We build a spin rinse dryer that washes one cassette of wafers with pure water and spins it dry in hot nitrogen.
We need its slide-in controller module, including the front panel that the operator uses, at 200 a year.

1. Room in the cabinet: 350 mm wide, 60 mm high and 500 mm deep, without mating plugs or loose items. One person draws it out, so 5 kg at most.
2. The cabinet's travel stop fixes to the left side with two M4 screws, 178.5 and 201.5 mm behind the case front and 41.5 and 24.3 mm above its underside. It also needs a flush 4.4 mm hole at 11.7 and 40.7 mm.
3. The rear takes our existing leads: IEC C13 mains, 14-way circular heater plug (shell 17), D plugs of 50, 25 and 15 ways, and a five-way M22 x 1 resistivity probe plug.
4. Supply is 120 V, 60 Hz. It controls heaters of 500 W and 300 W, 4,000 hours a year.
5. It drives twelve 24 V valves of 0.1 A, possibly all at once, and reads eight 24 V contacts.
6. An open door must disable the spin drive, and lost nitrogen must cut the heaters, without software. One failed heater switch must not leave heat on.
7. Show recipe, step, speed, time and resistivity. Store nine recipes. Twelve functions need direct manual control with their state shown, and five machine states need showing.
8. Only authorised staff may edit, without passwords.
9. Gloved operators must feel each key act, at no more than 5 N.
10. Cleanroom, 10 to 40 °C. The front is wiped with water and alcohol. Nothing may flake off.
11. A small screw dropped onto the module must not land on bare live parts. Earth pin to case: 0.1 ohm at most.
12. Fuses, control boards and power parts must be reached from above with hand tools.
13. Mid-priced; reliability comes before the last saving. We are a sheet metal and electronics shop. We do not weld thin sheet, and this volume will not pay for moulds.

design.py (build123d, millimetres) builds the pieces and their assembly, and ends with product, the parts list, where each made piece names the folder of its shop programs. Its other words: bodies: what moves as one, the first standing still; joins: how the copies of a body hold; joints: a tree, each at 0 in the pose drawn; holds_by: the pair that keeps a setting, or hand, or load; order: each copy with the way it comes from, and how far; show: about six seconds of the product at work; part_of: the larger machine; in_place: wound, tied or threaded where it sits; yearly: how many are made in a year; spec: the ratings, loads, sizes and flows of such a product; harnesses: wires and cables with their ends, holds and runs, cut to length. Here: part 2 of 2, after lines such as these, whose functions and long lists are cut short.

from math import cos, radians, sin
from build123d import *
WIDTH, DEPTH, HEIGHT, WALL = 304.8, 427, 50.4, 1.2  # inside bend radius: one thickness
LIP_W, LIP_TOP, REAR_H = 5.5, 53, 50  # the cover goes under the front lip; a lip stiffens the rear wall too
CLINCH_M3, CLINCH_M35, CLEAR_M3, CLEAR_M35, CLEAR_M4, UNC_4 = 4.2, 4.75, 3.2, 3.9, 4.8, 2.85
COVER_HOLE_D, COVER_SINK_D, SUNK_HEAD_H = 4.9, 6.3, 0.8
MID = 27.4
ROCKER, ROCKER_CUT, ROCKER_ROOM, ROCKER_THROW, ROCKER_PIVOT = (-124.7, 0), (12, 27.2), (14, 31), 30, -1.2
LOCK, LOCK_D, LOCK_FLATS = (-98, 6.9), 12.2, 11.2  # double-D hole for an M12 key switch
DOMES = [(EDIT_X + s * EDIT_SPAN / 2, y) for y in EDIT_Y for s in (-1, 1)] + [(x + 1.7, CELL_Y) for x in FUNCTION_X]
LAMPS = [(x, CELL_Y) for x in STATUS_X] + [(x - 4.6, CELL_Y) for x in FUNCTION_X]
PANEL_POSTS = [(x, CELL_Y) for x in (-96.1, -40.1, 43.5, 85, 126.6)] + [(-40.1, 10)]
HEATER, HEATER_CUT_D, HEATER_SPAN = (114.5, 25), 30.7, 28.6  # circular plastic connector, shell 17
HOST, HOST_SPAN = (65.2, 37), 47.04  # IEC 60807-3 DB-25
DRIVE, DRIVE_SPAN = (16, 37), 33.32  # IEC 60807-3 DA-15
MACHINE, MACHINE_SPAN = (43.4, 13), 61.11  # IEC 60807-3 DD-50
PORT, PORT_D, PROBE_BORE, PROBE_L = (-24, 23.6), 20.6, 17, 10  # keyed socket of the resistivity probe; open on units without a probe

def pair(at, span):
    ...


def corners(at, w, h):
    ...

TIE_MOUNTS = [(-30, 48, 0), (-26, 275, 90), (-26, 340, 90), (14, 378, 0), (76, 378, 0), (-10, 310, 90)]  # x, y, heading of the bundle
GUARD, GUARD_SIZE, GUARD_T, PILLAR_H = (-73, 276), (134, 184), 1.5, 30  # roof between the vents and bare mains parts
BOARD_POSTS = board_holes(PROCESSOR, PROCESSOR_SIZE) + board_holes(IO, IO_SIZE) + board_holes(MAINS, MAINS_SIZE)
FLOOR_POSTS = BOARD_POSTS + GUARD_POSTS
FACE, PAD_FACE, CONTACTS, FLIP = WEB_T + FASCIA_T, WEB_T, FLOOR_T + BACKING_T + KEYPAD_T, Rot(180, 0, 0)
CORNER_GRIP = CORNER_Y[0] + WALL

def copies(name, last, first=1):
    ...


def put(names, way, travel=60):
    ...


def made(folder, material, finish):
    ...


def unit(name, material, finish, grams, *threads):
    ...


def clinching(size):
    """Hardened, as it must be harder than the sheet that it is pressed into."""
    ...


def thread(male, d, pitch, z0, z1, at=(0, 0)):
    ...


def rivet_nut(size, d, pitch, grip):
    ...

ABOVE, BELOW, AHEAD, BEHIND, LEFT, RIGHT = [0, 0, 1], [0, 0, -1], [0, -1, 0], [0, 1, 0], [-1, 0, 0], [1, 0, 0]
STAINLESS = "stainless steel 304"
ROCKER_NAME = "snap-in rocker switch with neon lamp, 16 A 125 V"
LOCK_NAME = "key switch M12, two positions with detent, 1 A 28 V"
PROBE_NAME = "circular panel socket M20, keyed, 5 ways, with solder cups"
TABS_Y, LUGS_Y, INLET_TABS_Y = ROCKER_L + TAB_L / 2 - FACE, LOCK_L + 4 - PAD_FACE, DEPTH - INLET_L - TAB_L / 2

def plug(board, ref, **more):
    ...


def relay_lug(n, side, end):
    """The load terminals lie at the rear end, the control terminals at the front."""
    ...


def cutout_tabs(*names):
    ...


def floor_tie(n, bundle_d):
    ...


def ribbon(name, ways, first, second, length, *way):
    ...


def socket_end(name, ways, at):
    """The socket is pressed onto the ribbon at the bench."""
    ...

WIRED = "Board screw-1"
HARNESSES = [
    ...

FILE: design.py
    {"name": "Relay control", "after": WIRED,
     "ends": {"j2": plug("Processor", "J2"), **{f"{pole}{n}": relay_lug(n, side, -1) for n in (1, 2) for pole, side in (("plus", 1), ("minus", -1))}},
     "holds": {"y": {"at": [-16, 134, 28], "along": LEFT}},
     "runs": [["j2", 45, "y"], ["y", 80, "plus1"], ["y", 110, "minus1"], ["y", 23, "plus2"], ["y", 55, "minus2"]],
     "wires": [["+24V", "j2.1", "plus1.1", "AWG22 blue", 0.02], ["GAS_HEAT", "j2.2", "minus1.1", "AWG22 violet", 0.02],
               ["+24V", "j2.3", "plus2.1", "AWG22 blue", 0.02], ["BOWL_HEAT", "j2.4", "minus2.1", "AWG22 brown", 0.02]]},
    {"name": "Cut-out", "after": WIRED, "ends": {"j6": plug("Mains", "J6", out=BEHIND), "contact": cutout_tabs("IN", "OUT")},
     "runs": [["j6", 56, "contact"]],
     "wires": [["L_ON", "j6.2", "contact.IN", "AWG16 red 600 V", 6.7], ["L_HEAT", "contact.OUT", "j6.1", "AWG16 brown 600 V", 6.7]]},
    {"name": "Cut-out coil", "after": WIRED, "ends": {"io": plug("IO", "J3"), "coil": cutout_tabs("PLUS", "MINUS")},
     "runs": [{"via": ["io", 105, [-30, 372, 33], "coil"], "cover": "sleeve"}],
     "wires": [["X_COOL", "io.1", "coil.PLUS", "AWG22 blue", 0.05], ["CUT_OUT", "io.2", "coil.MINUS", "AWG22 violet", 0.05]]},
    {"name": "Probe", "after": WIRED,
     "ends": {"j9": plug("Processor", "J9"),
              "socket": {"on": "Probe insert-1", "by": "solder", "at": [PORT[0], DEPTH - PROBE_L, PORT[1]], "out": AHEAD,
                         "row": RIGHT, "pitch": 2.5}},
     "holds": {"t": floor_tie(6, 3.6)}, "runs": [["j9", 135, [-2, 225, 40], "t", 115, [-16, 372, 25], "socket"]],
     "cables": [{"kind": "4x0.14 screened cable", "d": 3.6, "from": "j9", "to": "socket",
                 "cores": [["X_CELL", "1", "1", "white", 0.001], ["X_PHASE_B", "2", "2", "brown", 0.001],
                           ["X_WATER_T", "3", "3", "green", 0.001], ["GND", "4", "4", "yellow", 0.001], ["GND", "5", "5", "screen", 0]]}]},
    {"name": "Keys", "after": WIRED,
     "ends": {"pad": plug("Keypad", "J1"), "j3": plug("Processor", "J3"),
              "lock": {"on": "Key switch-1", "by": "solder", "at": [LOCK[0], LUGS_Y, MID + LOCK[1]], "out": BEHIND, "row": RIGHT, "pitch": 5}},
     "holds": {"t": floor_tie(1, 3.1), "y": {"at": [-48, 47, 15], "along": RIGHT}},
     "runs": [["pad", 55, "y", 19, "t", 140, "j3"], ["lock", 70, "y"]],
     "wires": [*[[f"{line}{i}", f"pad.{first + i}", f"j3.{first + i}", f"AWG28 {colour}", 0.005]
                 for line, first, colour in (("ROW", 0, "orange"), ("COL", 4, "violet")) for i in range(1, 5)],
               ["LOCK", "lock.1", "j3.9", "AWG26 brown", 0.001], ["GND", "lock.2", "j3.10", "AWG26 grey", 0.001]]},
    ribbon("Display ribbon", 10, plug("Display", "J1", exit=ABOVE), plug("Processor", "J4", exit=AHEAD), 120),
    ribbon("IO ribbon", 26, plug("Processor", "J5", exit=BEHIND), plug("IO", "J1", exit=AHEAD), 62),
    ribbon("Machine ribbon", 50, plug("IO", "J2", exit=BEHIND), socket_end("Machine", 50, MACHINE), 79, [MACHINE[0], 378, 29]),
    ribbon("Host ribbon", 25, plug("Processor", "J6", exit=BEHIND), socket_end("Host", 25, HOST), 200, [HOST[0], 270, 36], [HOST[0], 340, 44]),
    ribbon("Drive ribbon", 15, plug("Processor", "J7", exit=BEHIND), socket_end("Drive", 15, DRIVE), 200, [DRIVE[0], 270, 36], [DRIVE[0], 340, 44]),
]
CLINCHED = (copies("Floor standoff", len(FLOOR_POSTS)) + copies("Supply stud", 4) + copies("Relay stud", 4) + copies("Earth stud", 3)
            + copies("Mount stud", len(TIE_MOUNTS)) + copies("Cutout stud", 2))
IN_BEZEL = copies("Panel standoff", len(PANEL_POSTS)) + ["Earth stud-4"]

product = {
    "name": "Spin rinse dryer controller module",
    "yearly": 200,
    "part_of": "spin rinse dryer",
    "pieces": {
        "Chassis": made("chassis", STAINLESS, "brushed stainless steel"),
        "Cover": made("cover", STAINLESS, "brushed stainless steel"),
        "Bezel": made("bezel", "aluminium 6061-T6", "black anodised"),
        "Fascia": made("fascia", STAINLESS, "brushed stainless steel"),
        "Overlay": made("overlay", "polyester film", "clear"),
        "Dome retainer": made("dome_retainer", "polyester film", "#121212 plastic"),
        "Dome spacer": made("dome_spacer", "polyester film", "#4a9db8 plastic"),
        "Keypad backing": made("keypad_backing", "polyester film", "black plastic"),
        "Display filter": made("display_filter", "PC", "#35080f plastic"),
        "Lamp baffle": made("lamp_baffle", "acetal (POM)", "black plastic"),
        "Lacing bar": made("lacing_bar", STAINLESS, "stainless steel"),
        "Mains guard": made("mains_guard", "PC V0", "clear"),
        "Keypad board": made("keypad_board", "FR4", "green plastic"),
        "Display board": made("display_board", "FR4", "green plastic"),
        "Processor board": made("processor_board", "FR4", "green plastic"),
        "IO board": made("io_board", "FR4", "green plastic"),
        "Mains board": made("mains_board", "FR4", "green plastic"),
        "Snap dome": unit("snap dome 7 mm, 2.6 N, dimpled, black outside", "stainless spring steel 301", "blackened steel", 0.02),
        "Light pipe": unit("press-in light pipe 3 mm, ribbed, with a diffusing face", "PC", "clear", 0.04),
        "Rocker switch": unit(ROCKER_NAME, "PA6 V0", "black plastic", 7),
        "Rocker paddle": unit(ROCKER_NAME, "PC", "#b81420 plastic", 2),
        "Key switch": unit(LOCK_NAME, "zinc", "black paint", 18, thread(True, 12, 1, 0, -12)),
        "Key plug": unit(LOCK_NAME, "zinc", "chrome", 7),
        "Key switch nut": unit("panel nut M12x1", "brass C360", "nickel", 2, thread(False, 12, 1, 0, 3)),
        "Key": unit("key of the key switch", "brass C260", "nickel", 5),
        "Key ring": unit("wire key ring 16", "stainless spring steel 301", "stainless steel", 0.2),
        "Mains inlet": unit("IEC 60320 C14 inlet, 15 A 125 V", "PA6 V0", "black plastic", 12),
        "Heater socket": unit("circular plastic socket, shell 17, 14 ways, 13 A, with brass inserts and five size 16 crimp contacts",
                              "PA6-GF30 V0", "black plastic", 20,
                              *[thread(False, 3.5, 0.6, 0, -5, at) for at in corners((0, 0), HEATER_SPAN, HEATER_SPAN)]),
        "Host socket": unit("D-sub 25 socket for ribbon, with 4-40 nuts", "steel DC01", "black plastic", 12,
                            *[thread(False, UNC_4, 0.635, 0, -4, at) for at in pair((0, 0), HOST_SPAN)]),
        "Drive socket": unit("D-sub 15 socket for ribbon, with 4-40 nuts", "steel DC01", "black plastic", 9,
                             *[thread(False, UNC_4, 0.635, 0, -4, at) for at in pair((0, 0), DRIVE_SPAN)]),
        "Machine socket": unit("D-sub 50 socket for ribbon, with 4-40 nuts", "steel DC01", "#4f86c6 plastic", 20,
                               *[thread(False, UNC_4, 0.635, 0, -4, at) for at in pair((0, 0), MACHINE_SPAN)]),
        "Plug latch": unit("D-sub spring latch plate, shell 5", "stainless spring steel 301", "stainless steel", 3),
        "Probe socket": unit(PROBE_NAME, "brass C360", "nickel", 22, thread(True, 20, 1, 0, -PROBE_L)),
        "Probe insert": unit(PROBE_NAME, "PBT-GF30 V0", "black plastic", 5),
        "Probe socket nut": unit("panel nut M20x1", "brass C360", "nickel", 4, thread(False, 20, 1, 0, 3)),
        "Jack post": unit("D-sub jack post 4-40", "brass C360", "brass", 1, thread(True, UNC_4, 0.635, 0, -6)),
        "Power supply": unit("encapsulated power supply, 120 V in, 24 V 60 W out, covered screw terminals", "PBT-GF30 V0", "black plastic", 280),
        "Solid state relay": unit("solid-state relay 240 V 25 A, input 3 to 32 V", "PBT-GF30 V0", "black plastic", 85),
        "Cutout relay": unit("flange-mount power relay 240 V 30 A, normally open, coil 24 V 1 W", "PBT-GF30 V0", "black plastic", 33),
        "Tie mount": unit("screw-down cable tie mount, M3", "PA6", "white plastic", 1),
        "Guard pillar": unit("hexagon spacer M3x30, male-female", "brass C360", "nickel", 6,
                             thread(True, 3, 0.5, 0, -6), thread(False, 3, 0.5, PILLAR_H, PILLAR_H - 8)),
        # every screw goes in with thread locker
        "Front cross screw": unit("cross pan head screw 6-32 x 1/2", STAINLESS, "stainless steel", 1, thread(True, 3.5, 0.794, 0, -12.7)),
        "Front slotted screw": unit("slotted pan head screw 6-32 x 1/2", STAINLESS, "stainless steel", 1, thread(True, 3.5, 0.794, 0, -12.7)),
        "Slotted screw": unit("slotted pan head screw M3.5x8", STAINLESS, "stainless steel", 1, thread(True, 3.5, 0.6, 0, -8)),
        "Latch screw": unit("slotted pan head screw 4-40 x 1/4", STAINLESS, "stainless steel", 0.4, thread(True, UNC_4, 0.635, 0, -6.35)),
        "Cover screw": unit("cross countersunk screw M3x8, undercut head", STAINLESS, "stainless steel", 0.5, thread(True, 3, 0.5, -SUNK_HEAD_H, -8)),
        "Wall nut": unit("self-clinching nut M3.5", "stainless steel 420", "stainless steel", 0.4, thread(False, 3.5, 0.6, 1.5, -0.9)),
        "Star washer": unit("toothed lock washer M4", "stainless spring steel 301", "stainless steel", 0.1),
        "Cover nut": rivet_nut("M3", 3, 0.5, WALL),
        "Corner nut": rivet_nut("6-32", 3.5, 0.794, CORNER_GRIP),
        "Floor standoff": clinching("STANDOFF M3x8"),
        "Panel standoff": clinching("STANDOFF M3x10"),
        "Supply stud": clinching("STUD M3x10"),
        "Relay stud": clinching("STUD M4x12"),
        "Earth nut": {"bought": "ISO4032 M4"},
        "Earth stud": clinching("STUD M4x10"),
        "Relay nut": {"bought": "ISO10511 M4"},
        **{name: {"bought": "ISO7045 M3x6"} for name in ("Board screw", "Display screw", "Guard screw")},
        **{name: clinching("STUD M3x8") for name in ("Bar stud", "Mount stud", "Cutout stud")},
        **{name: {"bought": "ISO10511 M3"} for name in ("Supply nut", "Bar nut", "Mount nut", "Cutout nut")},
    },
    "bodies": {"case": ["Chassis-1"], "paddle": ["Rocker paddle-1"], "plug": ["Key plug-1"]},
    "joins": [
        *[[name, "Chassis-1", "press"] for name in CLINCHED + copies("Bar stud", 2) + copies("Wall nut", 2)],
        *[[name, "Bezel-1", "press"] for name in IN_BEZEL + copies("Light pipe", len(LAMPS))],
        *[[name, "Chassis-1", "stake"] for name in copies("Cover nut", 4) + copies("Corner nut", 2)],
        *[[name, "Keypad backing-1", "glue"] for name in ("Bezel-1", "Keypad board-1", "Display filter-1")],
        *[[name, "Dome retainer-1", "glue"] for name in ("Keypad board-1", "Display filter-1", "Dome spacer-1")],
        ["Overlay-1", "Dome spacer-1", "glue"], ["Rocker switch-1", "Fascia-1", "snap"],
        ["Fascia-1", "Bezel-1", "glue"], ["Fascia-1", "Overlay-1", "glue"],  # transfer adhesive over the fascia's whole back
        ["Key-1", "Cover-1", "rests"], ["Key-1", "Key ring-1", "rests"], ["Key-2", "Key-1", "rests"],
        ["Key ring-1", "Key-2", "linked"],
    ],
    "joints": [
        {"name": "power", "type": "hinge", "on": "case", "moves": "paddle", "at": [ROCKER[0], -FACE - ROCKER_PIVOT, MID],
         "axis": LEFT, "range": [0, ROCKER_THROW], "holds_by": ["Rocker switch-1", "Rocker paddle-1"]},
        {"name": "program", "type": "hinge", "on": "case", "moves": "plug", "at": [LOCK[0], -PAD_FACE, MID + LOCK[1]],
         "axis": BEHIND, "range": [0, 90], "holds_by": ["Key switch-1", "Key plug-1"]},
    ],
    "order": [
        {"put": ["Chassis-1"]},
        put(CLINCHED, BELOW, 15), put(copies("Bar stud", 2), LEFT, 15),
        put(copies("Wall nut", 2), AHEAD, 20), put(copies("Cover nut", 4), ABOVE, 20), put(copies("Corner nut", 2), AHEAD, 20),
        put(["Probe socket-1", "Probe insert-1"], BEHIND), put("Probe socket nut-1", AHEAD, 30),
        {"put": ["Lacing bar-1"], "path": [[12, 0, 0], [0, 0, 60]]}, put(copies("Bar nut", 2), RIGHT, 30),
        put(["Heater socket-1", "Host socket-1", "Drive socket-1", "Machine socket-1"], AHEAD, 30),
        put(["Mains inlet-1", "Plug latch-1"], BEHIND),
        put(copies("Slotted screw", 6) + copies("Jack post", 4) + copies("Latch screw", 2), BEHIND),
        {"group": "front", "steps": [
            {"put": ["Bezel-1"]},
            put(IN_BEZEL, AHEAD),
            put("Keypad backing-1", AHEAD), put("Keypad board-1", AHEAD), put("Display filter-1", AHEAD),
            put(copies("Light pipe", len(LAMPS)), AHEAD),
            put("Dome retainer-1", AHEAD), put("Dome spacer-1", AHEAD), put(copies("Snap dome", len(DOMES)), AHEAD),
            put("Overlay-1", AHEAD), put("Fascia-1", AHEAD),
            put(["Key switch-1", "Key plug-1"], AHEAD), put("Key switch nut-1", BEHIND), put("Star washer-4", BEHIND),
            put("Lamp baffle-1", BEHIND), put("Display board-1", BEHIND), put(copies("Display screw", len(PANEL_POSTS)), BEHIND)]},
        put("@front", AHEAD), put(["Front cross screw-1", "Front slotted screw-1"], AHEAD),
        put(["Rocker switch-1", "Rocker paddle-1"], AHEAD),
        # the relays are bedded in thermal paste
        put(["Power supply-1"] + copies("Solid state relay", 2) + copies("Tie mount", len(TIE_MOUNTS)) + copies("Star washer", 3), ABOVE),
        put(copies("Supply nut", 4) + copies("Relay nut", 4) + copies("Mount nut", len(TIE_MOUNTS)) + copies("Guard pillar", 4), ABOVE),
        put("Cutout relay-1", ABOVE), put(copies("Cutout nut", 2), ABOVE),
        put(["Processor board-1", "IO board-1", "Mains board-1"], ABOVE), put(copies("Board screw", len(BOARD_POSTS)), ABOVE),
        put(copies("Earth nut", 3), ABOVE), put("Earth nut-4", BEHIND, 20),
        put("Mains guard-1", ABOVE), put(copies("Guard screw", 4), ABOVE),
        {"put": ["Cover-1"], "path": [[0, LIP_W, 0], [0, 0, 40]]},
        put(copies("Cover screw", 4), ABOVE),
        {"group": "keys", "steps": [{"put": ["Key-1"]}, put("Key-2", ABOVE), {"put": ["Key ring-1"], "in_place": "opened"}]},
        put("@keys", ABOVE),
    ],
    "harnesses": HARNESSES,
    "show": [{"move": {"power": ROCKER_THROW}, "seconds": 0.8}, {"light": True, "seconds": 1.2},
             {"move": {"program": 90}, "seconds": 1.5}, {"move": {"program": 0}, "seconds": 1.5},
             {"move": {"power": 0}, "seconds": 0.6}, {"light": False, "seconds": 0.4}],
    "spec": {"volts": 120, "watts": 850, "grams": 4000, "range_c": [10, 40],  # 800 W pass on to the machine's heaters
             "mates": [["Mains inlet-1", "IEC 60320 C14"], ["Heater socket-1", "CPC 17-14"], ["Machine socket-1", "D-sub 50"],
                       ["Host socket-1", "D-sub 25"], ["Drive socket-1", "D-sub 15"], ["Probe socket-1", "circular M22x1, 5 ways"]]},
}
